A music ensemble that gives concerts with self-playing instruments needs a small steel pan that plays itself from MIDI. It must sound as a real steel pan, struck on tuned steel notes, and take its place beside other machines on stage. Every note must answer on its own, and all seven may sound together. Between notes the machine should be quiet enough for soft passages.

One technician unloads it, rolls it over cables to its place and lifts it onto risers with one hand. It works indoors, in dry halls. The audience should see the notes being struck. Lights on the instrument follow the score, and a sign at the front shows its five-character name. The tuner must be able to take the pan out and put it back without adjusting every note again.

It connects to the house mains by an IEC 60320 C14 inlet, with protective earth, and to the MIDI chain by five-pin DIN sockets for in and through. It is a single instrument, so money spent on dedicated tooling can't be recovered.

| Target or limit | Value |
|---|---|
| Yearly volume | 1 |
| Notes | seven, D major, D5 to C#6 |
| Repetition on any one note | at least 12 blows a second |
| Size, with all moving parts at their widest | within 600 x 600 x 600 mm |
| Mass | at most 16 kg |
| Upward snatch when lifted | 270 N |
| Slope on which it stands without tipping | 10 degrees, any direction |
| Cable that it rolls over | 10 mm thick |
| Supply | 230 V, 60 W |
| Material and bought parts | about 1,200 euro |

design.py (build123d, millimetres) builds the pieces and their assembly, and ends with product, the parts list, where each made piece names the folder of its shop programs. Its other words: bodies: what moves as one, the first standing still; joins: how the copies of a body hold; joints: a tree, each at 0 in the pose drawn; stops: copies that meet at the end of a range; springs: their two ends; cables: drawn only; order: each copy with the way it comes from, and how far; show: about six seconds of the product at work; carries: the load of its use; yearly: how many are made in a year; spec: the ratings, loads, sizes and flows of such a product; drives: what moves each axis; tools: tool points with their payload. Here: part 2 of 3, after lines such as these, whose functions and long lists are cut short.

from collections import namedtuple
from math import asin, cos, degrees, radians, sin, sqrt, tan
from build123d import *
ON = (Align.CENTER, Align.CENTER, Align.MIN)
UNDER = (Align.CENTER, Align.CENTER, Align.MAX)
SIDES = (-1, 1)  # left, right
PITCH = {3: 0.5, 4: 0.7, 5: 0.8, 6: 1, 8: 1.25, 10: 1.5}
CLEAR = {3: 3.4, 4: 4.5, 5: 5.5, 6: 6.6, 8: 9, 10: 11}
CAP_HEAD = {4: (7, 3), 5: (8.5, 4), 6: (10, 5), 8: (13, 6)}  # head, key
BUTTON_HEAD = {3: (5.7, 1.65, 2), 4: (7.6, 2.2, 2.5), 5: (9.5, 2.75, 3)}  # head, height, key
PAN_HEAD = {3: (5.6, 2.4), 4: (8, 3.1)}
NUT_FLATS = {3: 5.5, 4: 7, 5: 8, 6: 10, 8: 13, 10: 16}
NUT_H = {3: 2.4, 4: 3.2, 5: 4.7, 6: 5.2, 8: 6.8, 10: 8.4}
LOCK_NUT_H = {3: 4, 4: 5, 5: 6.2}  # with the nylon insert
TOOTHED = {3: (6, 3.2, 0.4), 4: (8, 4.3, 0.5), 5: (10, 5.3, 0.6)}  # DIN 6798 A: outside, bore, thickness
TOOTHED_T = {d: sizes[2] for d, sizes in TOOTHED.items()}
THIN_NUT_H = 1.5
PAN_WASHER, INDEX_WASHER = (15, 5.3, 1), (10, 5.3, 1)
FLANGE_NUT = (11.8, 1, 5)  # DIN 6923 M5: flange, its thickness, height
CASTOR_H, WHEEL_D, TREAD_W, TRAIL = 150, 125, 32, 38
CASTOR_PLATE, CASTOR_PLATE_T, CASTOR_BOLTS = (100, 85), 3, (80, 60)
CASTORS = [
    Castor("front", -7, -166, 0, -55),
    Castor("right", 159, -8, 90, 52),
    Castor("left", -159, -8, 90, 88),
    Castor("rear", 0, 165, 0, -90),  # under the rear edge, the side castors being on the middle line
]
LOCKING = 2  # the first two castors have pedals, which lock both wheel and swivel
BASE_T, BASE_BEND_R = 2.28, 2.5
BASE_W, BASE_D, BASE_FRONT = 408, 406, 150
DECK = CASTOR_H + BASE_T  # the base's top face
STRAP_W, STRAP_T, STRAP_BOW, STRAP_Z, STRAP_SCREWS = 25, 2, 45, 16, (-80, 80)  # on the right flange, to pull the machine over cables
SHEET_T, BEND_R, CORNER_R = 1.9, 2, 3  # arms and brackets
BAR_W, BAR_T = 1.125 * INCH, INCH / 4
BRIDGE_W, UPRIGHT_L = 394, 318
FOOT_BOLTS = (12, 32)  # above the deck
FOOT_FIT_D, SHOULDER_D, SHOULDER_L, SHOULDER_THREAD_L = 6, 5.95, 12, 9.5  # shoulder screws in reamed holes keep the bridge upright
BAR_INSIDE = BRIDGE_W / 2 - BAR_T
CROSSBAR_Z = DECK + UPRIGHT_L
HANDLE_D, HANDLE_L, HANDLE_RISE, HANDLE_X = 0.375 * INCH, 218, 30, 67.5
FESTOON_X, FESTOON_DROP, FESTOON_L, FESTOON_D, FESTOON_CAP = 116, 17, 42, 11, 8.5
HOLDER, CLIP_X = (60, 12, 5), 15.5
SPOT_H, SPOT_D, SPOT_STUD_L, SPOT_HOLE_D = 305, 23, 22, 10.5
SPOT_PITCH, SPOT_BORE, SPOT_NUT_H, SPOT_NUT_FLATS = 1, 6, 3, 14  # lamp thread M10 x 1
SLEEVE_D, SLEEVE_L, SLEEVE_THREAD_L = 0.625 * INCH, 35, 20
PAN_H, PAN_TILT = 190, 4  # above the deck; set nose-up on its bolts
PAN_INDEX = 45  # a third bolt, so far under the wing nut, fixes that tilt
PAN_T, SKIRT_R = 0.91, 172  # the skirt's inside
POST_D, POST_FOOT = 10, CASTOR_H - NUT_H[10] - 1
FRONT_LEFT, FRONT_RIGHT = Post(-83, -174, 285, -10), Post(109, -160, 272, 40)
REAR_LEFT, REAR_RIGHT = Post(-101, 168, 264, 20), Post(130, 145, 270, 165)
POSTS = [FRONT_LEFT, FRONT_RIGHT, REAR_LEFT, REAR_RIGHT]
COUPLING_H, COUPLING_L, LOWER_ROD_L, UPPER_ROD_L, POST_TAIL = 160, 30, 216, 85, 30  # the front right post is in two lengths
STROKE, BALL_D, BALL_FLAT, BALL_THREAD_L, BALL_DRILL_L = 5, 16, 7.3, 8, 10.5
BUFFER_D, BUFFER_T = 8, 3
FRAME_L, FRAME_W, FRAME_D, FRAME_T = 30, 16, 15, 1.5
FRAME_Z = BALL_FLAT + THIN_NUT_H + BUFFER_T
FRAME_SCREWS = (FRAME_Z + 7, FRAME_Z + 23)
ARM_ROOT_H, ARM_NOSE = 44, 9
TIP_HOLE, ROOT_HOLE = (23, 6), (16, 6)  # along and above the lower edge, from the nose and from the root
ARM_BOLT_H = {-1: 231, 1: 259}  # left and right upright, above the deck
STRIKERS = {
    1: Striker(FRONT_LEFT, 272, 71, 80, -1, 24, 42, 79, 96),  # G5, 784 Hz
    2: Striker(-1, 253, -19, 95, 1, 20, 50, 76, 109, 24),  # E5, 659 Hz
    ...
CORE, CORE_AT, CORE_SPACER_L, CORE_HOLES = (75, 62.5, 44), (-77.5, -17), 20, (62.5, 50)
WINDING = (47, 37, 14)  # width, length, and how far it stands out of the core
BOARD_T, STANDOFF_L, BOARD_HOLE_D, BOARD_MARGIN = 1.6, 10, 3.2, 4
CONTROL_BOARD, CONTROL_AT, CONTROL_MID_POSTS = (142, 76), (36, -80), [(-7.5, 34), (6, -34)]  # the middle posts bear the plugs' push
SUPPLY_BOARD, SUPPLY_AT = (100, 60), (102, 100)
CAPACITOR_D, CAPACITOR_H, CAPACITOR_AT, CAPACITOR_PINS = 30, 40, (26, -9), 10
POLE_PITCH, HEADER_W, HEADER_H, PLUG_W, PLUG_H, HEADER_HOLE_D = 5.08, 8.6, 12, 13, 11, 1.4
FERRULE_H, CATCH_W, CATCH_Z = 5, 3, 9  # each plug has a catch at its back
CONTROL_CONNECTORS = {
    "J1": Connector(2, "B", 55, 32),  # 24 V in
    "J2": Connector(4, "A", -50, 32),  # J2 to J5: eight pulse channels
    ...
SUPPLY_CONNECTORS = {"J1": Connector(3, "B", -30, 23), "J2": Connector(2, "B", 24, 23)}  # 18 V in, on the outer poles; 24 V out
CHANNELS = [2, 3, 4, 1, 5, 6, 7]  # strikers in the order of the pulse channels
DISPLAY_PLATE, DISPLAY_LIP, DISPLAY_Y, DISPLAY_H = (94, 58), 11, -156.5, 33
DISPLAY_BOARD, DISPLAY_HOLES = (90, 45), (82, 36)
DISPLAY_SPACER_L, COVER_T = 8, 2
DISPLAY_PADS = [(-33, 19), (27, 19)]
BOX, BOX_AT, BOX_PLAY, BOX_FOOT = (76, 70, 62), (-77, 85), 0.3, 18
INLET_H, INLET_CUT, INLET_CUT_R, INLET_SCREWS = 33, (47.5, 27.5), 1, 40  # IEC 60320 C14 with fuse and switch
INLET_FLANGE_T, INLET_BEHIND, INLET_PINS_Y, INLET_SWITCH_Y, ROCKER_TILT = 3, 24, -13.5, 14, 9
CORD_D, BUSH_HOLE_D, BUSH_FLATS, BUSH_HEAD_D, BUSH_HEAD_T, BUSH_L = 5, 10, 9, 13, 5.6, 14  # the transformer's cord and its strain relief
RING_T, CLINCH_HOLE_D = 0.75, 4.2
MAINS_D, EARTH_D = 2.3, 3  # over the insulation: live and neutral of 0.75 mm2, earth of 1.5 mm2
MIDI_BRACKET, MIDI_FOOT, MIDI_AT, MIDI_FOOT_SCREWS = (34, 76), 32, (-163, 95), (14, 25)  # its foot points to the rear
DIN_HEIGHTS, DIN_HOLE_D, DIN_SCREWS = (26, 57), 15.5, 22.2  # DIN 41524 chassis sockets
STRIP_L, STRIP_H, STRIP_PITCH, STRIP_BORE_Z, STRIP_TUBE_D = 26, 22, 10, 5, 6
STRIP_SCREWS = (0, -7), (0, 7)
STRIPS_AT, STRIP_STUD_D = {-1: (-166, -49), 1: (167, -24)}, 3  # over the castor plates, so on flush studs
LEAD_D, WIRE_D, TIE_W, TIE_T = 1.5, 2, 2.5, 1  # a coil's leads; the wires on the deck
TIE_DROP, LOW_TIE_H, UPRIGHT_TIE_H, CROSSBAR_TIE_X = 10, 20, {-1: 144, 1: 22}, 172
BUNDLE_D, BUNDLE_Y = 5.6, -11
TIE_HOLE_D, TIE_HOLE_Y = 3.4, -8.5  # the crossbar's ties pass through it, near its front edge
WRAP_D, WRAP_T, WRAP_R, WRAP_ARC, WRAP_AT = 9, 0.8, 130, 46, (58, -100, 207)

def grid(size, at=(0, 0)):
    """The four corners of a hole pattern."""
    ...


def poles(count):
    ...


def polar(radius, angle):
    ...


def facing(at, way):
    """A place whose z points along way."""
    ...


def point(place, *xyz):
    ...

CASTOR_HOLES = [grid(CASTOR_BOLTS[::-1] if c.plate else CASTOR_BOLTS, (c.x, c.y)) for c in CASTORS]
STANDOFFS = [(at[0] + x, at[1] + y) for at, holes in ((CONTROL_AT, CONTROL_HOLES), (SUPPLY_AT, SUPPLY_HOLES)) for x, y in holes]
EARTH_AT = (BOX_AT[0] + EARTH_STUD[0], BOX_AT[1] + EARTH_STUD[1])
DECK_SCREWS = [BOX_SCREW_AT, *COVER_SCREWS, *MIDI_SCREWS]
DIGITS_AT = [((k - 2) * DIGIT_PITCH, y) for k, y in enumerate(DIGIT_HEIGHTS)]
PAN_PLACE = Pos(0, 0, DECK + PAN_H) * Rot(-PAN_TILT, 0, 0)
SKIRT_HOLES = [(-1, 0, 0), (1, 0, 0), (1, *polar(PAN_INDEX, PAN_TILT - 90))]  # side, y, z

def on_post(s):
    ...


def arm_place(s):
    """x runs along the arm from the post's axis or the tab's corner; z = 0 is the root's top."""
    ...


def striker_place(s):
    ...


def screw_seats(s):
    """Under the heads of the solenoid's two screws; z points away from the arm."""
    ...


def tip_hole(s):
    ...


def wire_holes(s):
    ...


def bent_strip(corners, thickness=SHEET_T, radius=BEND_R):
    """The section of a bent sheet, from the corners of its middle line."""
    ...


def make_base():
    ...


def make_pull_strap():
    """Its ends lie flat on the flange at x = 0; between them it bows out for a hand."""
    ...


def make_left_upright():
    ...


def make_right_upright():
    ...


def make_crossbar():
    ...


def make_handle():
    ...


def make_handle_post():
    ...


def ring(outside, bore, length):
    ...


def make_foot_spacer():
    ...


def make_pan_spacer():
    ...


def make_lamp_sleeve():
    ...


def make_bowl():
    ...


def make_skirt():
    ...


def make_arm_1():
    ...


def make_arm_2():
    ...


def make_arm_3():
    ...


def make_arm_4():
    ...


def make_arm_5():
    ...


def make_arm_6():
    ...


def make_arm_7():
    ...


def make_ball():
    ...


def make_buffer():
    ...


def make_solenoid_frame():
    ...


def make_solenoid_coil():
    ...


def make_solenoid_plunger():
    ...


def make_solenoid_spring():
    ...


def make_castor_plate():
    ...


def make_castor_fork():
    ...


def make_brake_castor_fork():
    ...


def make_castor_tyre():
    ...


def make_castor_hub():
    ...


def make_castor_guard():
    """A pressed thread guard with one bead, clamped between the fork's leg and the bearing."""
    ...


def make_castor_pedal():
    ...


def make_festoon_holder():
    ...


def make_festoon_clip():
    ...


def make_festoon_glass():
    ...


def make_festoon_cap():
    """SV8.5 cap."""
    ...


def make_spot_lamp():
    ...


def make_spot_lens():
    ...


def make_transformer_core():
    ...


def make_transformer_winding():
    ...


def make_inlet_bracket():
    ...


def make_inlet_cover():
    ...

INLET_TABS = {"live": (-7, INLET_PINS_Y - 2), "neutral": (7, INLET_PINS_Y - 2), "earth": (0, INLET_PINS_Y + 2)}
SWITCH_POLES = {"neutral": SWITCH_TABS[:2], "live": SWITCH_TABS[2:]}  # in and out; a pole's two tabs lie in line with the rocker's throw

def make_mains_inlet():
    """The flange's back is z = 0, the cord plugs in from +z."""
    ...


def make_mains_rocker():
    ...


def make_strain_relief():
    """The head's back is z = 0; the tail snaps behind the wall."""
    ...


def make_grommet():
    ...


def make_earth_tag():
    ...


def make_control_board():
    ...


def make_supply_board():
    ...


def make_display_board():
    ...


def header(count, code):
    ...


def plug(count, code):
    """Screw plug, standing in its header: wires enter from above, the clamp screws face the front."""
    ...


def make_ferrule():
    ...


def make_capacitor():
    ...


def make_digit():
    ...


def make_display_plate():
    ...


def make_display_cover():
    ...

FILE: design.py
def make_midi_bracket():
    w, h = MIDI_BRACKET
    section = bent_strip([(SHEET_T / 2, h), (SHEET_T / 2, SHEET_T / 2), (MIDI_FOOT, SHEET_T / 2)])
    with BuildPart() as bracket:
        with BuildSketch(Plane.YZ):
            add(section)
        extrude(amount=w / 2, both=True)
        fillet(bracket.edges().filter_by(Axis.Y).group_by(Axis.Z)[-1] + bracket.edges().filter_by(Axis.Z).group_by(Axis.Y)[-1], CORNER_R)
        with Locations(*[(0, y, SHEET_T) for y in MIDI_FOOT_SCREWS]):
            Hole(CLEAR[4] / 2, SHEET_T)
        with BuildSketch(Plane.XZ):
            with Locations(*[(0, z) for z in DIN_HEIGHTS]):
                Circle(DIN_HOLE_D / 2)
                with GridLocations(DIN_SCREWS, 0, 2, 1):
                    Circle(CLEAR[3] / 2)
        extrude(amount=-SHEET_T, mode=Mode.SUBTRACT)
    return bracket.part


DIN_PINS = {pin: polar(3.5, 180 - 45 * k) for k, pin in enumerate((1, 4, 2, 5, 3))}  # DIN 41524 socket: clockwise, seen from the plug


def make_midi_socket():
    """The flange's back is z = 0, the plug comes from +z."""
    with BuildPart() as socket:
        with BuildSketch():
            Circle(9.5)
            SlotCenterToCenter(DIN_SCREWS, 7)
            with GridLocations(DIN_SCREWS, 0, 2, 1):
                Circle(3.2 / 2, mode=Mode.SUBTRACT)
        extrude(amount=1)
        Cylinder(DIN_HOLE_D / 2 - 0.2, 12, align=UNDER)
        with BuildSketch(Plane.XY.offset(1)):
            Circle(6.9)
            Circle(5.9, mode=Mode.SUBTRACT)
            with Locations(*DIN_PINS.values()):
                Circle(0.75)
            with Locations((0, -5.5)):
                Rectangle(2.6, 2.4)  # keyway, opposite pin 2
        extrude(amount=-9, mode=Mode.SUBTRACT)
        with Locations(*[(*at, -12) for at in DIN_PINS.values()]):
            Box(1.5, 0.5, 5, align=UNDER)  # solder tags
    return socket.part


def make_strip_housing():
    with BuildPart() as housing:
        Box(STRIP_PITCH, 7, 2 * STRIP_BORE_Z, align=ON)  # the web for the stud
        with GridLocations(STRIP_PITCH, 0, 2, 1):
            Box(STRIP_TUBE_D + 2.4, STRIP_L, 2 * STRIP_BORE_Z, align=ON)
            with Locations(*STRIP_SCREWS):
                Cone(4.2, 3.3, STRIP_H, align=ON)  # towers over the clamp screws
                with Locations((0, 0, STRIP_H)):
                    Hole(2.4, STRIP_H - STRIP_BORE_Z)
            with Locations(facing((0, 0, STRIP_BORE_Z), (0, 1, 0))):
                Cylinder(STRIP_TUBE_D / 2, STRIP_L, mode=Mode.SUBTRACT)
        Cylinder(3.2 / 2, STRIP_H, align=ON, mode=Mode.SUBTRACT)
    return housing.part


def make_strip_contact():
    """A brass tube with its two slotted clamp screws."""
    with BuildPart() as contact:
        with Locations(*[(*at, STRIP_BORE_Z) for at in STRIP_SCREWS]):
            Cylinder(2.4, 9, align=ON)
            with Locations((0, 0, 9)):
                Box(5, 0.8, 2, mode=Mode.SUBTRACT)
        with Locations(facing((0, 0, STRIP_BORE_Z), (0, 1, 0))):
            Cylinder(STRIP_TUBE_D / 2, STRIP_L - 4)
            Cylinder(STRIP_TUBE_D / 2 - 1, STRIP_L, mode=Mode.SUBTRACT)
    return contact.part


def tie(loop, head_at):
    """A cable tie drawn tight round the given outline."""
    with BuildPart() as part:
        with BuildSketch():
            add(loop)
            offset(amount=TIE_T)
            with Locations(head_at):
                RectangleRounded(4.6, 4.6, 1)
            add(loop, mode=Mode.SUBTRACT)
        extrude(amount=TIE_W / 2, both=True)
    return part.part


def make_post_tie():
    r, reach = POST_D / 2, POST_D / 2 + 2.6 * LEAD_D
    with BuildSketch() as loop:
        with BuildLine():
            nose = Polyline(polar(r, -50), (reach, -1.5 * LEAD_D), (reach, 1.5 * LEAD_D), polar(r, 50))
            ThreePointArc(nose @ 1, (-r, 0), nose @ 0)
        make_face()
    return tie(loop.sketch, (reach + 2.3, 0))


def make_upright_tie():
    """Round the flat bar, with the wires on its +x face."""
    x, y = BAR_T / 2, BAR_W / 2
    with BuildSketch() as loop:
        Polygon((-x, -y), (x + BUNDLE_D * 0.7, -y), (x + BUNDLE_D * 0.7, BUNDLE_Y + 3), (x, y), (-x, y), align=None)
    return tie(loop.sketch, (x + 2, -y - 2.3))


def make_crossbar_tie():
    """Through the hole in the crossbar and round its front edge, with the wires on its +x face."""
    x, front, back = BAR_T / 2, -BAR_W / 2, TIE_HOLE_Y - TIE_T
    with BuildSketch() as loop:
        Polygon((-x, front), (x + 1.6 * WIRE_D, front), (x + 1.6 * WIRE_D, back), (-x, back), align=None)
    return tie(loop.sketch, (x + 2, front - 2.3))


def make_spiral_wrap():
    with BuildPart() as wrap:
        with BuildSketch(Plane(origin=(0, 0, -WRAP_R), x_dir=(0, 0, 1), z_dir=(1, 0, 0))):
            with Locations((WRAP_R, 0)):
                Circle(WRAP_D / 2)
                Circle(WRAP_D / 2 - WRAP_T, mode=Mode.SUBTRACT)
        revolve(axis=Axis((0, 0, -WRAP_R), (0, 1, 0)), revolution_arc=WRAP_ARC)
        for k in range(1, 8):  # the gaps between its turns
            with Locations(Pos(0, 0, -WRAP_R) * Rot(0, k * WRAP_ARC / 8, 0) * Pos(0, -2, WRAP_R) * Rot(0, 20, 0)):
                Box(0.8, WRAP_D, 1.4 * WRAP_D, mode=Mode.SUBTRACT)
    return wrap.part


# Standard fasteners

def shank(d, length):
    with BuildPart() as part:
        Cylinder(d / 2, length, align=UNDER)
        chamfer(part.edges().sort_by(Axis.Z)[0], 0.06 * d)
    return part.part


def screw(d, length, head, height, rounding, key=None):
    """With a hexagon socket for that key, or else a cross recess."""
    body = shank(d, length)
    with BuildPart() as part:
        Cylinder(head / 2, height, align=ON)
        fillet(part.edges().sort_by(Axis.Z)[-1], rounding)
        add(body)
        with BuildSketch(Plane.XY.offset(height)):
            if key:
                RegularPolygon(key / 2, 6, major_radius=False)
            else:
                Rectangle(d, d / 4)
                Rectangle(d / 4, d)
        extrude(amount=-0.55 * height, mode=Mode.SUBTRACT)
    return part.part


def cap_screw(d, length):
    return screw(d, length, CAP_HEAD[d][0], d, d / 10, CAP_HEAD[d][1])


def button_screw(d, length):
    head, height, key = BUTTON_HEAD[d]
    return screw(d, length, head, height, 0.85 * height, key)


def pan_screw(d, length):
    return screw(d, length, *PAN_HEAD[d], 0.4 * d)


def hexagon_screw(d, length):
    body = shank(d, length)
    with BuildPart() as part:
        Cylinder(0.58 * NUT_FLATS[d], 2 * d / 3, align=ON)
        chamfer(part.edges().filter_by(GeomType.CIRCLE), 0.07 * NUT_FLATS[d])
        with BuildSketch():
            RegularPolygon(NUT_FLATS[d] / 2, 6, major_radius=False)
        extrude(amount=d, mode=Mode.INTERSECT)
        add(body)
    return part.part


def make_foot_screw():
    body = screw(5, SHOULDER_L + SHOULDER_THREAD_L, CAP_HEAD[6][0], 4.5, 0.5, 3)
    with BuildPart() as part:
        Cylinder(SHOULDER_D / 2, SHOULDER_L, align=UNDER)
        chamfer(part.edges().sort_by(Axis.Z)[0], 0.3)
        add(body)
    return part.part


def make_inlet_screw():
    body = shank(3, 8)
    with BuildPart() as part:
        Cone(3 / 2, 3.36, 1.86, align=UNDER)
        add(body)
        with BuildSketch():
            RegularPolygon(1, 6, major_radius=False)
        extrude(amount=-1.3, mode=Mode.SUBTRACT)
    return part.part


def nut(d, height=None, flats=None):
    height, flats = height or NUT_H[d], flats or NUT_FLATS[d]
    with BuildPart() as part:
        Cylinder(0.58 * flats, height, align=ON)
        chamfer(part.edges().filter_by(GeomType.CIRCLE), 0.07 * flats)
        with BuildSketch():
            RegularPolygon(flats / 2, 6, major_radius=False)
            Circle(d / 2, mode=Mode.SUBTRACT)
        extrude(amount=height, mode=Mode.INTERSECT)
    return part.part


def lock_nut(d):
    body = nut(d)
    with BuildPart() as part:
        with Locations((0, 0, NUT_H[d])):
            Cone(0.47 * NUT_FLATS[d], 0.4 * NUT_FLATS[d], LOCK_NUT_H[d] - NUT_H[d], align=ON)
        Cylinder(d / 2, LOCK_NUT_H[d], align=ON, mode=Mode.SUBTRACT)
        add(body)
    return part.part


def make_foot_nut():
    flange, thickness, height = FLANGE_NUT
    body, seat = nut(5, height), ring(flange, 5, thickness)
    with BuildPart() as part:
        add([body, seat])
    return part.part


def toothed_washer(d):
    outside, bore, thickness = TOOTHED[d]
    with BuildPart() as washer:
        with BuildSketch():
            Circle(outside / 2)
            Circle(bore / 2, mode=Mode.SUBTRACT)
            with PolarLocations(outside / 2, 11):
                Rectangle(d / 2, d / 6, mode=Mode.SUBTRACT)
        extrude(amount=thickness)
    return washer.part


def make_inlet_nut():
    with BuildPart() as part:
        Cylinder(6.3 / 2, 1.5, align=ON)
        Cylinder(CLINCH_HOLE_D / 2, 0.9, align=UNDER)
        Cylinder(3 / 2, 4, mode=Mode.SUBTRACT)
    return part.part


def make_strip_stud():
    with BuildPart() as stud:
        Cylinder(STRIP_STUD_D / 2, 16, align=ON)
        chamfer(stud.edges().sort_by(Axis.Z)[-1], 0.3)
    return stud.part


def make_wing_nut():
    with BuildPart() as part:
        Cone(5, 4, 6.5, align=ON)
        with BuildSketch(Plane.XZ) as wings:
            Polygon((3, 2), (12.5, 8), (12.5, 13), (8, 13), (3, 6), align=None)
            fillet(wings.vertices().group_by(Axis.Y)[-1], 2)
            mirror(about=Plane.YZ)
        extrude(amount=1, both=True)
        Cylinder(5 / 2, 6.5, align=ON, mode=Mode.SUBTRACT)
    return part.part


# Places

UP, DOWN, FRONT, BACK = (0, 0, 1), (0, 0, -1), (0, -1, 0), (0, 1, 0)
BOARD_Z = DECK + STANDOFF_L
CORE_Z = DECK + CORE_SPACER_L
CONTROL_PLACE, SUPPLY_PLACE = Pos(*CONTROL_AT, BOARD_Z), Pos(*SUPPLY_AT, BOARD_Z)
DISPLAY_PLACE = Pos(0, DISPLAY_Y - NUT_H[3], DECK + DISPLAY_H) * Rot(90, 0, 0)
INLET_PLACE = Plane(origin=(BOX_AT[0], BOX_AT[1] + BOX[1] / 2, DECK + INLET_H), x_dir=DOWN, z_dir=BACK).location
ROCKER_PLACE = INLET_PLACE * Pos(0, INLET_SWITCH_Y, INLET_FLANGE_T - 1) * Rot(0, -ROCKER_TILT, 0)
EARTH_PLACE = Pos(*EARTH_AT, DECK + SHEET_T + TOOTHED_T[4] + NUT_H[4])
BUSH_PLACE = Pos(BOX_AT[0], BOX_AT[1] - BOX[1] / 2, DECK + INLET_H) * Rot(90, 0, 0)
DIN_PLACES = [Pos(MIDI_AT[0], MIDI_AT[1] + SHEET_T, DECK + z) * Rot(-90, 0, 0) for z in DIN_HEIGHTS]
WRAP_PLACE = Pos(WRAP_AT) * Pos(0, 0, -WRAP_R) * Rot(0, -WRAP_ARC * 0.36, 0) * Pos(0, 0, WRAP_R)
STRIKER_PLACES = [striker_place(s) for s in STRIKERS.values()]
SOLENOID_SEATS = [seat for s in STRIKERS.values() for seat in screw_seats(s)]
GROMMETS = [(n, arm_place(s) * facing((x, 0, z), BACK)) for n, s in STRIKERS.items() for x, z in wire_holes(s)]
PLATE_PLACES = [Pos(c.x, c.y, CASTOR_H) * Rot(0, 0, c.plate) for c in CASTORS]
FORK_PLACES = [Pos(c.x, c.y, CASTOR_H) * Rot(0, 0, c.heading) for c in CASTORS]
OTHER_LEG = Pos(TRAIL, 0, 0) * Rot(0, 0, 180) * Pos(-TRAIL, 0, 0)
HEADERS = {("control", ref): (c, CONTROL_PLACE * Pos(c.x, c.y, BOARD_T)) for ref, c in CONTROL_CONNECTORS.items()}
HEADERS |= {("supply", ref): (c, SUPPLY_PLACE * Pos(c.x, c.y, BOARD_T)) for ref, c in SUPPLY_CONNECTORS.items()}
SPARE_POLES = [("control", "J5", 3), ("control", "J5", 4), ("supply", "J1", 2)]
FERRULES = [(*key, k + 1) for key, (c, _) in HEADERS.items() for k in range(c.poles) if (*key, k + 1) not in SPARE_POLES]
POST_TIES = [(p, DECK + min(s.top for s in STRIKERS.values() if s.root == p) - ARM_ROOT_H - TIE_DROP) for p in POSTS]
POST_TIES += [(p, DECK + LOW_TIE_H) for p in (FRONT_LEFT, FRONT_RIGHT)]


def kind(c):
    """A connector's poles and code, as they stand in the names of its header and plug."""
    return f"{c.poles}{c.code}".removesuffix("A")


def connectors(make, count, code):
    piece = make(count, code)
    return [place * piece for c, place in HEADERS.values() if c[:2] == (count, code)]


def pole_place(board, ref, pin):
    c, place = HEADERS[board, ref]
    return place * Pos(poles(c.poles)[pin - 1], 0, HEADER_H + PLUG_H)


def outward(side, x, z):
    """A place on the bridge's middle plane whose z points out to that side."""
    return Pos(side * x, 0, z) * Rot(0, side * 90, 0)


def inward(side, x, z):
    return outward(side, x, z) * Rot(180, 0, 0)


def festoon_place(side):
    return Pos(side * FESTOON_X, 0, CROSSBAR_Z)


# Wires. Each is a list of points; a pair runs side by side along one list.

def wire(colour, points, d=WIRE_D):
    return {"d": d, "finish": f"{colour} plastic", "through": [["frame", [round(v, 2) for v in Vector(p)]] for p in points]}


def side_by_side(points, across=UP, d=WIRE_D):
    points, across, lines = [Vector(p) for p in points], Vector(across), ([], [])
    for k, p in enumerate(points):
        way = (points[min(k + 1, len(points) - 1)] - points[max(k - 1, 0)]).normalized()
        across = (across - way * across.dot(way)).normalized()
        for line, s in zip(lines, SIDES):
            line.append(p + across * (s * d / 2))
    return lines


def into_plug(board, ref, pin, rise=12):
    return [point(pole_place(board, ref, pin), 0, 0, z) for z in (FERRULE_H + rise, FERRULE_H + 3, 1)]


def into_strip(side, pole, end):
    """end: -1 for the front mouth, 1 for the rear one."""
    x, y = STRIPS_AT[side]
    return [(x + pole * STRIP_PITCH / 2, y + end * reach, DECK + STRIP_BORE_Z) for reach in (STRIP_L / 2 + 5, STRIP_L / 2, 4)]


def beside_post(post, z, gap=0, turn=0):
    x, y = polar(POST_D / 2 + 1.3 * LEAD_D + gap, post.wires + turn)
    return post.x + x, post.y + y, z


def coil_lead(s):
    """From the coil through the grommet at the arm's tip, along the arm and down its post or upright."""
    arm_at, foot, (u, z) = arm_place(s), -ARM_ROOT_H, tip_hole(s)
    face = s.side if s.root == -1 else -s.side  # the face that it runs along
    off = face * (SHEET_T / 2 + 1.3 * LEAD_D)
    if face == s.side:  # it leaves the coil round the arm's nose
        start = [(FRAME_D / 2 - 1, 0, 4), (ARM_NOSE + 3, 3, 3.5), (ARM_NOSE + 3, 10, 3), (5, 15, 2), (-8, 15, 4)]
    else:
        start = [(1 - FRAME_D / 2, 0, 4), (-FRAME_D / 2 - 4, 0.5, 5.5)]
    path = [point(striker_place(s), x, -s.side * y, FRAME_Z + h) for x, y, h in start]
    path += [point(arm_at, u, -face * 3, z), point(arm_at, u, 0, z), point(arm_at, u, face * 2, z), point(arm_at, u - 5, off * 1.6, z + 0.5)]
    path += [point(arm_at, (u + ROOT_HOLE[0]) / 2, off, (z + foot + ROOT_HOLE[1]) / 2)]
    if on_post(s):  # under the arm's root and round the post into the tie
        root_z, turn = DECK + s.top + foot, (s.heading - s.root.wires + 180) % 360 - 180
        path += [point(arm_at, x, off, foot + up) for x, up in ((22, 3.5), (15, 1), (11, -1.8))]
        path += [beside_post(s.root, root_z - drop, gap, part * turn) for drop, gap, part in ((3.2, 1.2, 1), (4.4, 0.5, 0.5), (7, 0, 0.05), (TIE_DROP, 0, 0), (TIE_DROP + 2, 0, 0))]
        if s.root == FRONT_RIGHT:  # past the coupling nut
            path += [beside_post(s.root, DECK + COUPLING_H + h, 4) for h in (COUPLING_L + 8, COUPLING_L + 2, COUPLING_L / 2, -9)]
        return path + [beside_post(s.root, DECK + h) for h in (130, 115, 80, 35, LOW_TIE_H + 4, LOW_TIE_H - 2)]
    u, z = ROOT_HOLE[0], ROOT_HOLE[1] + foot
    path += [point(arm_at, u + 5, off * 1.6, z - 1), *[point(arm_at, u, face * y, z) for y in (2, 0, -2.5)], point(arm_at, u - 2, -face * 5, z - 9)]
    return path + [(s.root * (BAR_INSIDE - 2.2), BUNDLE_Y + 1.5, DECK + h) for h in (PAN_H - 20, 150, 138, 100, 60)]


# From the foot of each support, where the coil's black leads are spliced, across the deck to the control board
DECK_RUNS = {
    1: (("orange", "orange"), [(-70, -174, 163), (-60, -166, 162), (-66, -150, 166), (-90, -124, 174), (-86, -103, 180), (-61, -80, 194), (-30, -70, 210), (0, -58, 219)]),
    2: (("black", "black"), [(-178, -4, 194), (-160, 12, 180), (-120, 30, 178), (-50, 30, 182), (-24, 2, 205), (-18, -28, 218)]),
    3: (("red", "blue"), [(-88, 168, 161), (-66, 163, 156), (-28, 159, 156), (-14, 136, 158), (-14, 90, 162), (-12, 20, 172), (-8, -24, 214)]),
    4: (("orange", "yellow"), [(-87, 173, 163), (-64, 169, 157), (-24, 165, 157), (-8, 138, 158), (-8, 90, 162), (0, 20, 172), (9, -24, 214)]),
    5: (("green", "blue"), [(115, 147, 163), (85, 143, 166), (52, 138, 180), (38, 108, 168), (42, 40, 164), (40, -2, 186), (38, -26, 214)]),
    6: (("purple", "black"), [(180, -4, 196), (160, 6, 182), (110, 2, 184), (72, -12, 204), (54, -30, 217)]),
    7: (("orange", "orange"), [(120, -154, 162), (129, -150, 163), (135, -137, 170), (135, -120, 179), (127, -101, 195), (104, -74, 210), (80, -58, 219)]),
}


def striker_wires(number):
    channel = CHANNELS.index(number)
    colours, run = DECK_RUNS[number]
    lead = coil_lead(STRIKERS[number])
    wires = []
    for k, (thin, thick) in enumerate(zip(side_by_side(lead + run, d=LEAD_D), side_by_side(lead + run))):
        end = into_plug("control", f"J{2 + channel // 2}", 1 + 2 * (channel % 2) + k)
        wires += [wire("black", thin[:len(lead)], LEAD_D), wire(colours[k], [thin[len(lead) - 1], *thick[len(lead):], *end])]
    return wires


def lamp_wires(side, colours):
    """From the terminal strip up the upright to the festoon's clips, and from there on to the spot lamp."""
    x, under, wires = side * (BAR_INSIDE - 2), CROSSBAR_Z - 2, []
    riser = [(x - side * 5, BUNDLE_Y + 2, DECK + 11), *[(x, BUNDLE_Y - 1, DECK + h) for h in (20, 24, 40, 80, 144, PAN_H, 240, 285)]]
    riser += [(x - side * 5, BUNDLE_Y - 1.5, under - 8), (side * CROSSBAR_TIE_X, BUNDLE_Y - 1, under), (side * 150, BUNDLE_Y, under)]
    for pole, line, colour in zip(SIDES, side_by_side(riser, BACK), colours):
        clip = side * (FESTOON_X + pole * CLIP_X)
        end = [(clip + side * 10, -10.5, under - 1), (clip + side * 2, -8, under - 5), (clip, -4, under - 6)]
        wires.append(wire(colour, into_strip(side, pole, 1)[::-1] + line + end))
        stud = [(side * r, pole, DECK + SPOT_H) for r in (BRIDGE_W / 2, BRIDGE_W / 2 - SPOT_STUD_L, BAR_INSIDE - SPOT_NUT_H - SLEEVE_L)]
        wires.append(wire("black", stud + [(side * 143, 9, under - 8), (clip + side * 4, 9, under - 6), (clip, 4, under - 6)], 1))
    return wires


def in_wrap(side):
    return [point(WRAP_PLACE * Pos(0, 0, -WRAP_R) * Rot(0, WRAP_ARC * k, 0), 0, side * (WRAP_D / 2 - WRAP_T - WIRE_D / 2), WRAP_R) for k in (-0.04, 0, 0.25, 0.5, 0.75, 1, 1.04)]


def inlet_tab(at, back=7):
    return point(INLET_PLACE, *at, -INLET_BEHIND - back)


def winding_tag(x, end):
    return CORE_AT[0] + x, CORE_AT[1] + end * WINDING[1] / 2, CORE_Z + CORE[2] + WINDING[2] / 2


def all_wires():
    wires = [w for number in STRIKERS for w in striker_wires(number)]
    wires += lamp_wires(-1, ("brown", "blue")) + lamp_wires(1, ("yellow", "yellow"))
    lamp_feeds = [
        ("red", 3, [(-22, -100, 205), (-51, -84, 180), (-81, -84, 166), (-117, -94, 159), (-147, -97, 156), (-160, -85, 156)], -1, 1),
        ("blue", 4, [(-16, -124, 206), (-36, -124, 182), (-62, -122, 160), (-109, -126, 155), (-138, -113, 156), (-162, -108, 155), (-172, -87, 156)], -1, -1),
        ("white", 5, [*in_wrap(-1), (150, -104, 170), (170, -109, 159), (190, -100, 157), (193, -84, 159), (180, -66, 162)], 1, 1),
        ("yellow", 6, [*in_wrap(1), (138, -108, 174), (150, -116, 162), (161, -125, 156), (169, -105, 155), (165, -70, 156)], 1, -1),
    ]
    for colour, pin, run, side, pole in lamp_feeds:
        wires.append(wire(colour, into_plug("control", "J6", pin, 7)[::-1] + run + into_strip(side, pole, -1)))
    for colour, pin, pad, arch in zip(("yellow", "red"), (1, 2), DISPLAY_PADS, ((-34, -124, 241), (-6, -150, 224))):
        end = [point(DISPLAY_PLACE, pad[0], pad[1] + up, out) for up, out in ((16, -6), (10, 4), (2, 5), (0, BOARD_T))]
        wires.append(wire(colour, into_plug("control", "J6", pin)[::-1] + [arch] + end))
    for k, colour in enumerate(("red", "blue")):  # 24 V, and 18 V from the transformer
        wires.append(wire(colour, into_plug("supply", "J2", k + 1)[::-1] + [(104 + 5 * k, 108, 222), (98 + 5 * k, 20, 218), (92 + 5 * k, -22, 218)] + into_plug("control", "J1", k + 1), 2.4))
        x, y, z = winding_tag(18 - 6 * k, 1)
        wires.append(wire("red", [(x, y, z), (x + 3, y + 10, z), (-20, 30 + 4 * k, 220), (48, 92 + 4 * k, 222)] + into_plug("supply", "J1", 2 * k + 1), 2.4))
    for socket, ref, colours in zip(DIN_PLACES, ("J7", "J8"), (("grey", "white", "black"), ("yellow", "white"))):  # MIDI through (below) and in
        lane = 0 if ref == "J7" else 4
        for k, (pin, colour) in enumerate(zip((4, 5, 2), colours)):  # pin 2, the shield, is grounded at the through socket only
            start = [point(socket, *DIN_PINS[pin], z) for z in (-16, -26)]
            run = [(-150, 48 + lane, 176 + 2 * k), (-105, 36 + lane, 160 + 2 * k), (-70, 33 + lane, 158 + 2 * k), (60, 24 + lane, 158 + 2 * k), (112 + lane, -20, 166 + 2 * k), (116 + lane, -62, 186 + 2 * k), (96 + lane, -86, 212 + 2 * k)]
            wires.append(wire(colour, start + run + into_plug("control", ref, k + 1, 20), LEAD_D))
    x, y, z = winding_tag(-4, 1)
    cord = [point(BUSH_PLACE, 0, 0, out) for out in (-BUSH_L, 0, BUSH_HEAD_T)] + [(x + 3, y + 33, z - 35), (x + 2, y + 23, z - 19), (x + 1, y + 14, z - 3), (x, y + 4, z), (x, y, z)]
    wires.append(wire("grey", cord, CORD_D))  # the sheath over the primary's two cores
    for colour, pin, bow, core in zip(("brown", "blue"), ("live", "neutral"), (-8, -2), side_by_side(cord, (1, 0, 0))):  # inlet to switch, switch to primary
        a, (b, c) = INLET_TABS[pin], SWITCH_POLES[pin]
        wires.append(wire(colour, [inlet_tab(a), inlet_tab(a, 13), inlet_tab((bow, -4), 24), inlet_tab(b, 13), inlet_tab(b)], MAINS_D))
        wires.append(wire(colour, [inlet_tab(c), inlet_tab(c, 14), core[0] + Vector(0, 4, 0), *core]))
    earth = INLET_TABS["earth"]
    tag = [point(EARTH_PLACE, x, 0, 1.65) for x in (27, 21, 17)]  # the insulation ends at the barrel, and the bared strands are crimped in it
    loop = [(-62, 70, DECK + 36), (-55, 59, DECK + 30), (-53, 59, DECK + 16), (-59, 67, DECK + 8)]
    return wires + [wire("green", [inlet_tab(earth), inlet_tab(earth, 16), *loop, *tag], EARTH_D)]


if __name__ == "__main__":
    plate, tyre, hub, guard, fork = make_castor_plate(), make_castor_tyre(), make_castor_hub(), make_castor_guard(), make_castor_fork()
    frame, coil, plunger, spring = make_solenoid_frame(), make_solenoid_coil(), make_solenoid_plunger(), make_solenoid_spring()
    ball, buffer, ferrule, digit = make_ball(), make_buffer(), make_ferrule(), make_digit()
    clip, cap, post_tie = make_festoon_clip(), make_festoon_cap(), make_post_tie()
    m3, m4, m5, m8, m10 = (nut(d) for d in (3, 4, 5, 8, 10))
    thin_nut, standoff, castor_screw = nut(3, THIN_NUT_H), nut(3, STANDOFF_L), cap_screw(8, 25)
    m3_lock, m4_lock, m5_lock = (lock_nut(d) for d in LOCK_NUT_H)
    m3_teeth, m4_teeth, m5_teeth = (toothed_washer(d) for d in TOOTHED)
    solenoid_screw, board_screw, deck_screw, grommet = button_screw(3, 4), pan_screw(3, 6), pan_screw(4, 10), make_grommet()
    inner_holes = CASTOR_HOLES[0][2:]  # behind the display the bolts go in from above
    castor_holes = [at for four in CASTOR_HOLES for at in four if at not in inner_holes]
    core_holes, display_holes = grid(CORE_HOLES, CORE_AT), grid(DISPLAY_HOLES)
    feet = [(s, DECK + z) for s in SIDES for z in FOOT_BOLTS]
    pan_z, washer_x = DECK + PAN_H, sqrt((SKIRT_R - PAN_T) ** 2 - (PAN_WASHER[0] / 2) ** 2)  # the washer's edge bears in the curved wall
    pan_bolts = [(-1, pan_z), (1, pan_z), (1, pan_z - PAN_INDEX)]
    index_x = sqrt(SKIRT_R ** 2 - (INDEX_WASHER[0] / 2 + SKIRT_HOLES[2][1]) ** 2)
    cover_z = BOARD_T + DISPLAY_SPACER_L
    assembly = Compound(children=[
        Pos(0, 0, DECK) * make_base(),  # Base-1
        Pos(-BAR_INSIDE - BAR_T / 2, 0, DECK) * make_left_upright(),  # Left upright-1
        Pos(BAR_INSIDE + BAR_T / 2, 0, DECK) * make_right_upright(),  # Right upright-1
        Pos(0, 0, CROSSBAR_Z) * make_crossbar(),  # Crossbar-1
        Pos(0, 0, CROSSBAR_Z + BAR_T + HANDLE_RISE) * Rot(0, 90, 0) * make_handle(),  # Handle-1
        *[Pos(s * HANDLE_X, 0, CROSSBAR_Z + BAR_T) * make_handle_post() for s in SIDES],  # Handle post
        *[facing((s * HANDLE_X, 0, CROSSBAR_Z), DOWN) * button_screw(4, 16) for s in SIDES],  # Handle screw
        *[outward(s, BRIDGE_W / 2, z) * make_foot_spacer() for s, z in feet],  # Foot spacer
        *[outward(s, BASE_W / 2, z) * make_foot_screw() for s, z in feet],  # Foot screw
        *[inward(s, BAR_INSIDE, z) * make_foot_nut() for s, z in feet],  # Foot nut
        Pos(BASE_W / 2, 0, DECK + STRAP_Z) * make_pull_strap(),  # Pull strap-1
        *[facing((BASE_W / 2 + STRAP_T, y, DECK + STRAP_Z), (1, 0, 0)) * ring(*PAN_WASHER) for y in STRAP_SCREWS],  # Strap washer
        *[facing((BASE_W / 2 + STRAP_T + PAN_WASHER[2], y, DECK + STRAP_Z), (1, 0, 0)) * button_screw(5, 12) for y in STRAP_SCREWS],  # Strap screw
        *[facing((BASE_W / 2 - BASE_T, y, DECK + STRAP_Z), (-1, 0, 0)) * m5_lock for y in STRAP_SCREWS],  # Strap nut
        PAN_PLACE * make_bowl(),  # Bowl-1
        PAN_PLACE * make_skirt(),  # Skirt-1
        *[outward(s, x, z) * m5_teeth for s, z in pan_bolts for x in (SKIRT_R + PAN_T, BRIDGE_W / 2)],  # Pan lock washer
        *[inward(s, BAR_INSIDE, z) * make_pan_spacer() for s, z in pan_bolts],  # Pan spacer
        *[inward(s, washer_x, pan_z) * ring(*PAN_WASHER) for s in SIDES],  # Pan washer

        *[inward(s, washer_x - PAN_WASHER[2], pan_z) * button_screw(5, 35) for s in SIDES],  # Pan bolt
        outward(-1, BRIDGE_W / 2 + TOOTHED_T[5], pan_z) * m5,  # Pan nut-1
        outward(1, BRIDGE_W / 2 + TOOTHED_T[5], pan_z) * Rot(0, 0, 30) * make_wing_nut(),  # Wing nut-1
        outward(1, BRIDGE_W / 2 + TOOTHED_T[5], pan_z - PAN_INDEX) * button_screw(5, 35),  # Index bolt-1
        inward(1, index_x, pan_z - PAN_INDEX) * ring(*INDEX_WASHER),  # Index washer-1
        inward(1, index_x - INDEX_WASHER[2], pan_z - PAN_INDEX) * m5_lock,  # Index nut-1
        Pos(FRONT_LEFT.x, FRONT_LEFT.y, POST_FOOT + FRONT_LEFT.length) * shank(POST_D, FRONT_LEFT.length),  # Front left post-1
        Pos(FRONT_RIGHT.x, FRONT_RIGHT.y, POST_FOOT - POST_TAIL + LOWER_ROD_L) * shank(POST_D, LOWER_ROD_L),  # Front right post-1
        Pos(FRONT_RIGHT.x, FRONT_RIGHT.y, POST_FOOT + FRONT_RIGHT.length) * shank(POST_D, UPPER_ROD_L),  # Post extension-1
        Pos(REAR_LEFT.x, REAR_LEFT.y, POST_FOOT + REAR_LEFT.length) * shank(POST_D, REAR_LEFT.length),  # Rear left post-1
        Pos(REAR_RIGHT.x, REAR_RIGHT.y, POST_FOOT + REAR_RIGHT.length) * shank(POST_D, REAR_RIGHT.length),  # Rear right post-1
        *[Pos(p.x, p.y, z) * m10 for z in (DECK, CASTOR_H - NUT_H[10]) for p in POSTS],  # Post nut
        Pos(FRONT_RIGHT.x, FRONT_RIGHT.y, DECK + COUPLING_H) * nut(10, COUPLING_L),  # Coupling nut-1
        *[Pos(FRONT_RIGHT.x, FRONT_RIGHT.y, DECK + COUPLING_H + z) * Rot(0, 0, 20) * m10 for z in (-NUT_H[10], COUPLING_L)],  # Lock nut
        arm_place(STRIKERS[1]) * make_arm_1(),  # Arm 1-1
        arm_place(STRIKERS[2]) * make_arm_2(),  # Arm 2-1
        arm_place(STRIKERS[3]) * make_arm_3(),  # Arm 3-1
        arm_place(STRIKERS[4]) * make_arm_4(),  # Arm 4-1
        arm_place(STRIKERS[5]) * make_arm_5(),  # Arm 5-1
        arm_place(STRIKERS[6]) * make_arm_6(),  # Arm 6-1
        arm_place(STRIKERS[7]) * make_arm_7(),  # Arm 7-1
        *[outward(s, BRIDGE_W / 2 + SHEET_T, DECK + ARM_BOLT_H[s]) * cap_screw(5, 16) for s in SIDES],  # Arm screw
        *[inward(s, BAR_INSIDE, DECK + ARM_BOLT_H[s]) * m5_lock for s in SIDES],  # Arm nut
        *[at * grommet for _, at in GROMMETS],  # Grommet
        *[at * frame for at in STRIKER_PLACES],  # Solenoid frame
        *[at * coil for at in STRIKER_PLACES],  # Solenoid coil
        *[at * plunger for at in STRIKER_PLACES],  # Solenoid plunger
        *[at * spring for at in STRIKER_PLACES],  # Solenoid spring
        *[at * Pos(0, 0, FRAME_Z - BUFFER_T) * buffer for at in STRIKER_PLACES],  # Buffer
        *[at * Pos(0, 0, BALL_FLAT) * thin_nut for at in STRIKER_PLACES],  # Ball nut
        *[at * ball for at in STRIKER_PLACES],  # Ball
        *[at * m3_teeth for at in SOLENOID_SEATS],  # Solenoid washer
        *[at * Pos(0, 0, TOOTHED_T[3]) * solenoid_screw for at in SOLENOID_SEATS],  # Solenoid screw
        *[at * plate for at in PLATE_PLACES[:LOCKING]],  # Brake castor plate
        *[at * make_brake_castor_fork() for at in FORK_PLACES[:LOCKING]],  # Brake castor fork
        *[at * leg * guard for at in FORK_PLACES[:LOCKING] for leg in (Pos(), OTHER_LEG)],  # Brake castor guard
        *[at * hub for at in FORK_PLACES[:LOCKING]],  # Brake castor hub
        *[at * tyre for at in FORK_PLACES[:LOCKING]],  # Brake castor tyre
        *[at * make_castor_pedal() for at in FORK_PLACES[:LOCKING]],  # Brake castor pedal
        *[at * plate for at in PLATE_PLACES[LOCKING:]],  # Castor plate
        *[at * fork for at in FORK_PLACES[LOCKING:]],  # Castor fork
        *[at * leg * guard for at in FORK_PLACES[LOCKING:] for leg in (Pos(), OTHER_LEG)],  # Castor guard
        *[at * hub for at in FORK_PLACES[LOCKING:]],  # Castor hub
        *[at * tyre for at in FORK_PLACES[LOCKING:]],  # Castor tyre
        *[facing((*at, CASTOR_H - CASTOR_PLATE_T), DOWN) * castor_screw for at in castor_holes],  # Castor screw
        *[Pos(*at, DECK) * m8 for at in castor_holes],  # Castor nut
        *[Pos(*at, DECK) * cap_screw(8, 14) for at in inner_holes],  # Inner castor screw
        *[facing((*at, CASTOR_H - CASTOR_PLATE_T), DOWN) * m8 for at in inner_holes],  # Inner castor nut
        *[festoon_place(s) * make_festoon_holder() for s in SIDES],  # Festoon holder
        *[festoon_place(s) * Pos(e * CLIP_X, 0, 0) * clip for s in SIDES for e in SIDES],  # Festoon clip
        *[festoon_place(s) * Pos(0, 0, -FESTOON_DROP) * make_festoon_glass() for s in SIDES],  # Festoon glass
        *[festoon_place(s) * Pos(0, 0, -FESTOON_DROP) * Rot(0, 0, a) * cap for s in SIDES for a in (180, 0)],  # Festoon cap
        *[festoon_place(s) * facing((0, 0, -HOLDER[2]), DOWN) * pan_screw(3, 16) for s in SIDES],  # Festoon screw
        *[festoon_place(s) * Pos(0, 0, BAR_T) * m3 for s in SIDES],  # Festoon nut
        *[outward(s, BRIDGE_W / 2, DECK + SPOT_H) * make_spot_lamp() for s in SIDES],  # Spot lamp
        *[outward(s, BRIDGE_W / 2, DECK + SPOT_H) * make_spot_lens() for s in SIDES],  # Spot lens
        *[inward(s, BAR_INSIDE, DECK + SPOT_H) * nut(10, SPOT_NUT_H, SPOT_NUT_FLATS) for s in SIDES],  # Lamp nut
        *[inward(s, BAR_INSIDE - SPOT_NUT_H, DECK + SPOT_H) * make_lamp_sleeve() for s in SIDES],  # Lamp sleeve
        Pos(*CORE_AT, CORE_Z) * make_transformer_core(),  # Transformer core-1
        Pos(*CORE_AT, CORE_Z) * make_transformer_winding(),  # Transformer winding-1
        *[Pos(*at, DECK) * ring(8, 4.3, CORE_SPACER_L) for at in core_holes],  # Transformer spacer
        *[facing((*at, CASTOR_H), DOWN) * cap_screw(4, 75) for at in core_holes],  # Transformer screw
        *[Pos(*at, CORE_Z + CORE[2]) * m4_lock for at in core_holes],  # Transformer nut
        Pos(*BOX_AT, DECK) * make_inlet_bracket(),  # Inlet bracket-1
        Pos(*BOX_AT, DECK) * make_inlet_cover(),  # Inlet cover-1
        INLET_PLACE * make_mains_inlet(),  # Mains inlet-1
        ROCKER_PLACE * make_mains_rocker(),  # Mains rocker-1
        *[INLET_PLACE * Pos(s * INLET_SCREWS / 2, 0, INLET_FLANGE_T) * make_inlet_screw() for s in SIDES],  # Inlet screw
        *[INLET_PLACE * facing((s * INLET_SCREWS / 2, 0, -SHEET_T), DOWN) * make_inlet_nut() for s in SIDES],  # Inlet nut
        BUSH_PLACE * make_strain_relief(),  # Strain relief-1
        facing((*EARTH_AT, CASTOR_H), DOWN) * cap_screw(4, 16),  # Earth stud-1
        EARTH_PLACE * make_earth_tag(),  # Earth tag-1
        *[EARTH_PLACE * Pos(0, 0, z) * m4 for z in (-NUT_H[4], RING_T + TOOTHED_T[4])],  # Earth nut
        *[EARTH_PLACE * Pos(0, 0, z) * m4_teeth for z in (-NUT_H[4] - TOOTHED_T[4], RING_T)],  # Earth washer
        Pos(*MIDI_AT, DECK) * make_midi_bracket(),  # MIDI bracket-1
        *[Pos(*at, DECK + SHEET_T) * deck_screw for at in DECK_SCREWS],  # Deck screw
        *[facing((*at, CASTOR_H), DOWN) * m4_lock for at in DECK_SCREWS],  # Deck nut
        *[at * make_midi_socket() for at in DIN_PLACES],  # MIDI socket
        *[at * Pos(s * DIN_SCREWS / 2, 0, 1) * pan_screw(3, 8) for at in DIN_PLACES for s in SIDES],  # MIDI screw
        *[at * facing((s * DIN_SCREWS / 2, 0, -SHEET_T), DOWN) * m3_lock for at in DIN_PLACES for s in SIDES],  # MIDI nut
        *[Pos(*at, DECK) * standoff for at in STANDOFFS],  # Standoff
        *[facing((*at, CASTOR_H), DOWN) * board_screw for at in STANDOFFS],  # Standoff screw
        *[Pos(*at, BOARD_Z + BOARD_T) * board_screw for at in STANDOFFS],  # Board screw
        CONTROL_PLACE * make_control_board(),  # Control board-1
        SUPPLY_PLACE * make_supply_board(),  # Supply board-1
        SUPPLY_PLACE * Pos(*CAPACITOR_AT, BOARD_T) * make_capacitor(),  # Capacitor-1
        *[part for part in connectors(header, 2, "A")],  # Header 2
        *[part for part in connectors(header, 2, "B")],  # Header 2B
        *[part for part in connectors(header, 3, "A")],  # Header 3
        *[part for part in connectors(header, 3, "B")],  # Header 3B
        *[part for part in connectors(header, 4, "A")],  # Header 4
        *[part for part in connectors(header, 4, "B")],  # Header 4B
        *[part for part in connectors(header, 4, "C")],  # Header 4C
        *[part for part in connectors(header, 4, "D")],  # Header 4D
        *[part for part in connectors(header, 6, "A")],  # Header 6
        *[part for part in connectors(plug, 2, "A")],  # Plug 2
        *[part for part in connectors(plug, 2, "B")],  # Plug 2B
        *[part for part in connectors(plug, 3, "A")],  # Plug 3
        *[part for part in connectors(plug, 3, "B")],  # Plug 3B
        *[part for part in connectors(plug, 4, "A")],  # Plug 4
        *[part for part in connectors(plug, 4, "B")],  # Plug 4B
        *[part for part in connectors(plug, 4, "C")],  # Plug 4C
        *[part for part in connectors(plug, 4, "D")],  # Plug 4D
        *[part for part in connectors(plug, 6, "A")],  # Plug 6
        *[pole_place(*pole) * ferrule for pole in FERRULES],  # Ferrule
        Pos(0, DISPLAY_Y, DECK) * make_display_plate(),  # Display plate-1
        DISPLAY_PLACE * make_display_board(),  # Display board-1
        *[DISPLAY_PLACE * Pos(*at, BOARD_T) * digit for at in DIGITS_AT],  # Digit
        DISPLAY_PLACE * Pos(0, 0, cover_z) * make_display_cover(),  # Display cover-1
        *[DISPLAY_PLACE * Pos(*at, cover_z + COVER_T) * hexagon_screw(3, 20) for at in display_holes],  # Display screw
        *[DISPLAY_PLACE * facing((*at, z), DOWN) * m3 for z in (0, -NUT_H[3] - SHEET_T) for at in display_holes],  # Display nut
        *[DISPLAY_PLACE * Pos(*at, BOARD_T) * ring(6, 3.2, DISPLAY_SPACER_L) for at in display_holes],  # Display spacer
        *[Pos(*STRIPS_AT[s], DECK) * make_strip_housing() for s in SIDES],  # Strip housing
        *[Pos(*STRIPS_AT[s], DECK) * Pos(e * STRIP_PITCH / 2, 0, 0) * make_strip_contact() for s in SIDES for e in SIDES],  # Strip contact
        *[Pos(*STRIPS_AT[s], CASTOR_H) * make_strip_stud() for s in SIDES],  # Strip stud
        *[Pos(*STRIPS_AT[s], DECK + 2 * STRIP_BORE_Z) * m3 for s in SIDES],  # Strip nut
        *[Pos(p.x, p.y, z) * Rot(0, 0, p.wires) * post_tie for p, z in POST_TIES],  # Post tie
        *[Pos(s * (BAR_INSIDE + BAR_T / 2), 0, DECK + UPRIGHT_TIE_H[s]) * Rot(0, 90 + 90 * s, 0) * make_upright_tie() for s in SIDES],  # Upright tie
        *[Pos(s * CROSSBAR_TIE_X, 0, CROSSBAR_Z + BAR_T / 2) * Rot(0, 90, 0) * make_crossbar_tie() for s in SIDES],  # Crossbar tie
        WRAP_PLACE * make_spiral_wrap(),  # Spiral wrap-1
    ])


# The product

def copies(name, *numbers):
    return [f"{name}-{n}" for n in numbers]


def first(name, count):
    return copies(name, *range(1, count + 1))


def made(name, material, finish, **more):
    return {name: {"folder": name.lower().replace(" ", "_"), "material": material, "finish": finish, **more}}


def bought(what, material, finish, grams=None, **more):
    return {"bought": what, "material": material, "finish": finish, **({"grams": grams} if grams else {}), **more}


def stainless(what, **more):
    return bought(what, STAINLESS, BRUSHED, **more)


def thread(d, start, end, male=False, pitch=None):
    return {"male": male, "d": d, "pitch": pitch or PITCH[d], "from": list(start), "to": list(end)}


def put(names, way=UP, travel=60, **more):
    return {"put": [names] if isinstance(names, str) else names, "from": [round(v, 4) for v in way], "travel": travel, **more}


def led_in(names, *moves):
    return {"put": [names] if isinstance(names, str) else names, "path": [list(move) for move in moves]}


def way_of(place, *xyz):
    return point(place, *xyz) - place.position


STAINLESS, BRUSHED, ACETAL = "stainless steel 304", "brushed stainless steel", "acetal (POM)"
HARD_STAINLESS = "hardened stainless steel 420"
PAN_STEEL, PAN_PAINT = "steel DC01", "#a9adb3 metallic paint"
SOLENOID = "open-frame push solenoid 12 V, 5 W, frame 30 x 16 x 15, stroke 8, M3 push rod, return spring"
CASTOR = "swivel castor, 125 x 32 grey rubber, thread guards, plate 100 x 85, 100 kg"
BRAKE_CASTOR = "swivel castor with total lock, one pedal for wheel and swivel, pedal swing at most 108, 125 x 32 grey rubber, thread guards, plate 100 x 85, 100 kg"
TRANSFORMER = "safety transformer EI 75, 230 V to 18 V, 60 VA, with thermal fuse, a sheathed primary cord and insulated secondary leads"
INLET = "IEC appliance inlet with switch and fuse, C14, 10 A, screwed, fuse link T 0.5 A"
FESTOON, FESTOON_HOLDER = "festoon bulb SV8.5, 11 x 42, 24 V 5 W", "festoon lamp holder for SV8.5 x 42, 24 V"
SPOT = "LED spot lamp 24 V 1 W, 23 mm bezel, hollow M10x1 stud"
TERMINAL_STRIP = "two-way screw terminal strip with tall towers, 10 mm pitch, 6 mm2, 41 A"
POST_NAMES = {FRONT_LEFT: "Front left post-1", FRONT_RIGHT: "Post extension-1", REAR_LEFT: "Rear left post-1", REAR_RIGHT: "Rear right post-1"}
UPRIGHTS = {-1: "Left upright-1", 1: "Right upright-1"}
HEADER_NAMES = {key: f"{kind(c)}-{[k for k in HEADERS if kind(HEADERS[k][0]) == kind(c)].index(key) + 1}" for key, (c, _) in HEADERS.items()}

pieces = {
    **made("Base", STAINLESS, BRUSHED),
    **made("Left upright", STAINLESS, BRUSHED),
    **made("Right upright", STAINLESS, BRUSHED),
    **made("Crossbar", STAINLESS, BRUSHED),
    **made("Handle", STAINLESS, BRUSHED),
    **made("Handle post", STAINLESS, BRUSHED),
    **made("Foot spacer", STAINLESS, BRUSHED),
    **made("Pan spacer", STAINLESS, BRUSHED),
    **made("Lamp sleeve", STAINLESS, BRUSHED, threads=[thread(10, (0, 0, 0), (0, 0, SLEEVE_THREAD_L), pitch=SPOT_PITCH)]),
    **made("Bowl", PAN_STEEL, PAN_PAINT, set=True),
    **made("Skirt", PAN_STEEL, PAN_PAINT, set=True),
    **{name: entry for n in STRIKERS for name, entry in made(f"Arm {n}", STAINLESS, BRUSHED).items()},
    **made("Ball", ACETAL, "#efe2c8 plastic"),
    **made("Buffer", "rubber NR", "black rubber"),
    **made("Inlet bracket", STAINLESS, BRUSHED),
    **made("Inlet cover", STAINLESS, BRUSHED),
    **made("MIDI bracket", STAINLESS, BRUSHED),
    **made("Display plate", STAINLESS, BRUSHED),
    **made("Display cover", "acrylic", "clear"),
    **made("Control board", "FR4", "#1c7a48 plastic"),
    **made("Supply board", "FR4", "#1c7a48 plastic"),
    **made("Display board", "FR4", "#a8862a plastic"),
    "Solenoid frame": bought(SOLENOID, "zinc steel", "zinc steel", 15, threads=[
        thread(3, (0, s * FRAME_W / 2, z), (0, s * (FRAME_W / 2 - FRAME_T), z)) for s in SIDES for z in FRAME_SCREWS]),
    "Solenoid coil": bought(SOLENOID, "copper wire", "#1b2a8c plastic", 14),
    "Solenoid plunger": bought(SOLENOID, "nickel-plated steel", "steel", 9, threads=[thread(3, (0, 0, 1), (0, 0, FRAME_Z - 1), True)]),
    "Solenoid spring": bought(SOLENOID, "spring steel", "steel", 0.1, flexible=True),
    **{f"{name} {part}": bought(what, material, finish, grams) for name, what, fork_grams in (("Castor", CASTOR, 210), ("Brake castor", BRAKE_CASTOR, 280))
       for part, material, finish, grams in (("plate", "zinc steel", "zinc steel", 220), ("fork", "zinc steel", "zinc steel", fork_grams), ("guard", "zinc steel", "zinc steel", 35),
                                             ("hub", "PP", "#55504e plastic", 110), ("tyre", "rubber", "#8a9296 rubber", 110))},
    "Brake castor pedal": bought(BRAKE_CASTOR, "zinc steel", "zinc steel", 65),
    "Festoon holder": bought(FESTOON_HOLDER, "bakelite", "black plastic", 5),
    "Festoon clip": bought(FESTOON_HOLDER, "phosphor bronze", "nickel", 1, flexible=True),
    "Festoon glass": bought(FESTOON, "glass", "clear", 1.5),
    "Festoon cap": bought(FESTOON, "brass", "nickel", 0.7),
    "Spot lamp": bought(SPOT, "aluminium", "chrome", 9, threads=[thread(10, (0, 0, 0), (0, 0, -SPOT_STUD_L), True, SPOT_PITCH)]),
    "Lamp nut": bought("thin panel nut M10x1, hexagon 14, 3 thick, brass", "brass", "nickel", 2.5, threads=[thread(10, (0, 0, 0), (0, 0, SPOT_NUT_H), pitch=SPOT_PITCH)]),
    "Spot lens": bought(SPOT, "PC", "clear", 0.6),
    "Transformer core": bought(TRANSFORMER, "electrical steel", "#7d7058 paint", 1100),
    "Transformer winding": bought(TRANSFORMER, "copper wire", "#c49a3c plastic", 300),
    "Mains inlet": bought(INLET, "PA6", "black plastic", 28),
    "Mains rocker": bought(INLET, "PC", "red plastic", 1.5),
    "Strain relief": bought("strain relief bushing, hole 10 x 9, round cord 5", "PA6", "black plastic", 0.95),
    "Grommet": bought("thin-lipped rubber grommet for a 5 mm hole, bore 3.4, 2 mm panel", "rubber", "black rubber", 0.1),
    "Earth tag": bought("uninsulated crimp lug with a long barrel, for an M4 stud, 1.5 mm2", "copper, tinned", "tin", 0.6),
    **{name: stainless(f"toothed lock washer DIN 6798 A, M{d}") for name, d in (("Solenoid washer", 3), ("Earth washer", 4), ("Pan lock washer", 5))},
    "MIDI socket": bought("DIN 41524 chassis socket, 5 pins at 180 degrees, solder tags", "zinc steel", "nickel", 7),
    "Capacitor": bought("electrolytic capacitor 10000 uF 40 V, snap-in, 30 x 40", "aluminium", "black plastic", 38),
    **{f"{part} {kind(c)}": bought(f"pluggable terminal block, header and screw plug, {c.poles} poles, coding {c.code}, 5.08 mm, 300 V, 12 A", "PA6", finish, grams * c.poles)
       for c, _ in HEADERS.values() for part, finish, grams in (("Header", "#e8792a plastic", 0.5), ("Plug", "black plastic" if c.poles == 3 else "#3fa573 plastic", 1.6))},
    "Ferrule": bought("insulated wire-end ferrule 0.75 mm2 x 8", "copper, tinned", "#e4e4e4 plastic", 0.1),
    "Digit": bought("seven-segment LED display 14.2 mm, red, common anode, 10 mA a segment", "PC", "#e0362c plastic", 2),
    "Strip housing": bought(TERMINAL_STRIP, "PA6", "white plastic", 4),
    "Strip contact": bought(TERMINAL_STRIP, "brass", "brass", 4.5),
    **{name: bought("cable tie 2.5 x 100, nylon, 80 N", "PA66", "white plastic", 0.3, flexible=True) for name in ("Post tie", "Upright tie", "Crossbar tie")},
    "Spiral wrap": bought("spiral cable wrap 9 mm, polyethylene", "LDPE", "clear", 2, flexible=True),
    "Front left post": stainless(f"ROD M10x{FRONT_LEFT.length}"),
    "Front right post": stainless(f"ROD M10x{LOWER_ROD_L}"),
    "Post extension": stainless(f"ROD M10x{UPPER_ROD_L}"),
    "Rear left post": stainless(f"ROD M10x{REAR_LEFT.length}"),
    "Rear right post": stainless(f"ROD M10x{REAR_RIGHT.length}"),
    "Coupling nut": bought("coupling nut DIN 6334 M10 x 30", "zinc steel", "zinc steel", 35, threads=[thread(10, (0, 0, 0), (0, 0, COUPLING_L))]),
    "Foot screw": stainless("precision shoulder screw 6 x 12, M5, ground up to its head", grams=6.4, threads=[
        thread(5, (0, 0, -SHOULDER_L), (0, 0, -SHOULDER_L - SHOULDER_THREAD_L), True)]),
    "Foot nut": stainless("flange nut DIN 6923 M5", grams=1.8, threads=[thread(5, (0, 0, 0), (0, 0, FLANGE_NUT[2]))]),
    **{name: stainless("large or penny washer ISO7093 M5, 15 x 1", grams=1.2) for name in ("Pan washer", "Strap washer")},
    "Pull strap": bought("nylon webbing 25 x 2, black, cut to 231 with a hot knife, two 5.5 mm holes melted through", "PA66", "black plastic", 12),
    "Standoff": bought("hexagon board spacer, tapped M3 right through, 10 long, nickel-plated brass", "brass", "nickel", 1.7, threads=[thread(3, (0, 0, 0), (0, 0, STANDOFF_L))]),
    "Transformer spacer": bought("aluminium round spacer M4 x 20, plain, outside 8", "aluminium", "plain aluminium", 1.9),
    "Display spacer": bought("round spacer M3 x 8, bore 3.2, outside 6, nylon", "PA6", "white plastic", 0.2),
    # Threads with no nylon insert or toothed washer get medium threadlocker, except the posts' nuts, which jam in pairs.
    **{name: stainless(what) for name, what in {
        "Strap screw": "ISO7380 M5x12", "Strap nut": "ISO7040 M5",
        "Handle screw": "ISO7380 M4x16", "Pan bolt": "ISO7380 M5x35", "Index bolt": "ISO7380 M5x35", "Index washer": "ISO7089 M5", "Index nut": "ISO7040 M5",
        "Pan nut": "ISO4032 M5", "Wing nut": "DIN315 M5", "Post nut": "ISO4032 M10", "Lock nut": "ISO4032 M10", "Arm screw": "ISO4762 M5x16",
        "Arm nut": "ISO7040 M5", "Ball nut": "ISO4035 M3", "Solenoid screw": "ISO7380 M3x4", "Castor screw": "ISO4762 M8x25", "Castor nut": "ISO4032 M8",
        "Inner castor screw": "ISO4762 M8x14", "Inner castor nut": "ISO4032 M8",
        "Festoon screw": "ISO7045 M3x16", "Festoon nut": "ISO4032 M3", "Transformer screw": "ISO4762 M4x75", "Transformer nut": "ISO10511 M4",
        "Inlet screw": "ISO10642 M3x8", "Earth stud": "ISO4762 M4x16", "Earth nut": "ISO4032 M4",
        "Deck screw": "ISO7045 M4x10", "Deck nut": "ISO10511 M4", "MIDI screw": "ISO7045 M3x8", "MIDI nut": "ISO10511 M3",
        "Standoff screw": "ISO7045 M3x6", "Board screw": "ISO7045 M3x6", "Display screw": "ISO4017 M3x20", "Display nut": "ISO4032 M3",
        "Strip nut": "ISO4032 M3"}.items()},
    "Inlet nut": bought("CLINCH M3", HARD_STAINLESS, BRUSHED),  # pressed studs and nuts are of the hardened kind, for stainless sheet
    "Strip stud": bought("STUD M3x16", HARD_STAINLESS, BRUSHED),
}
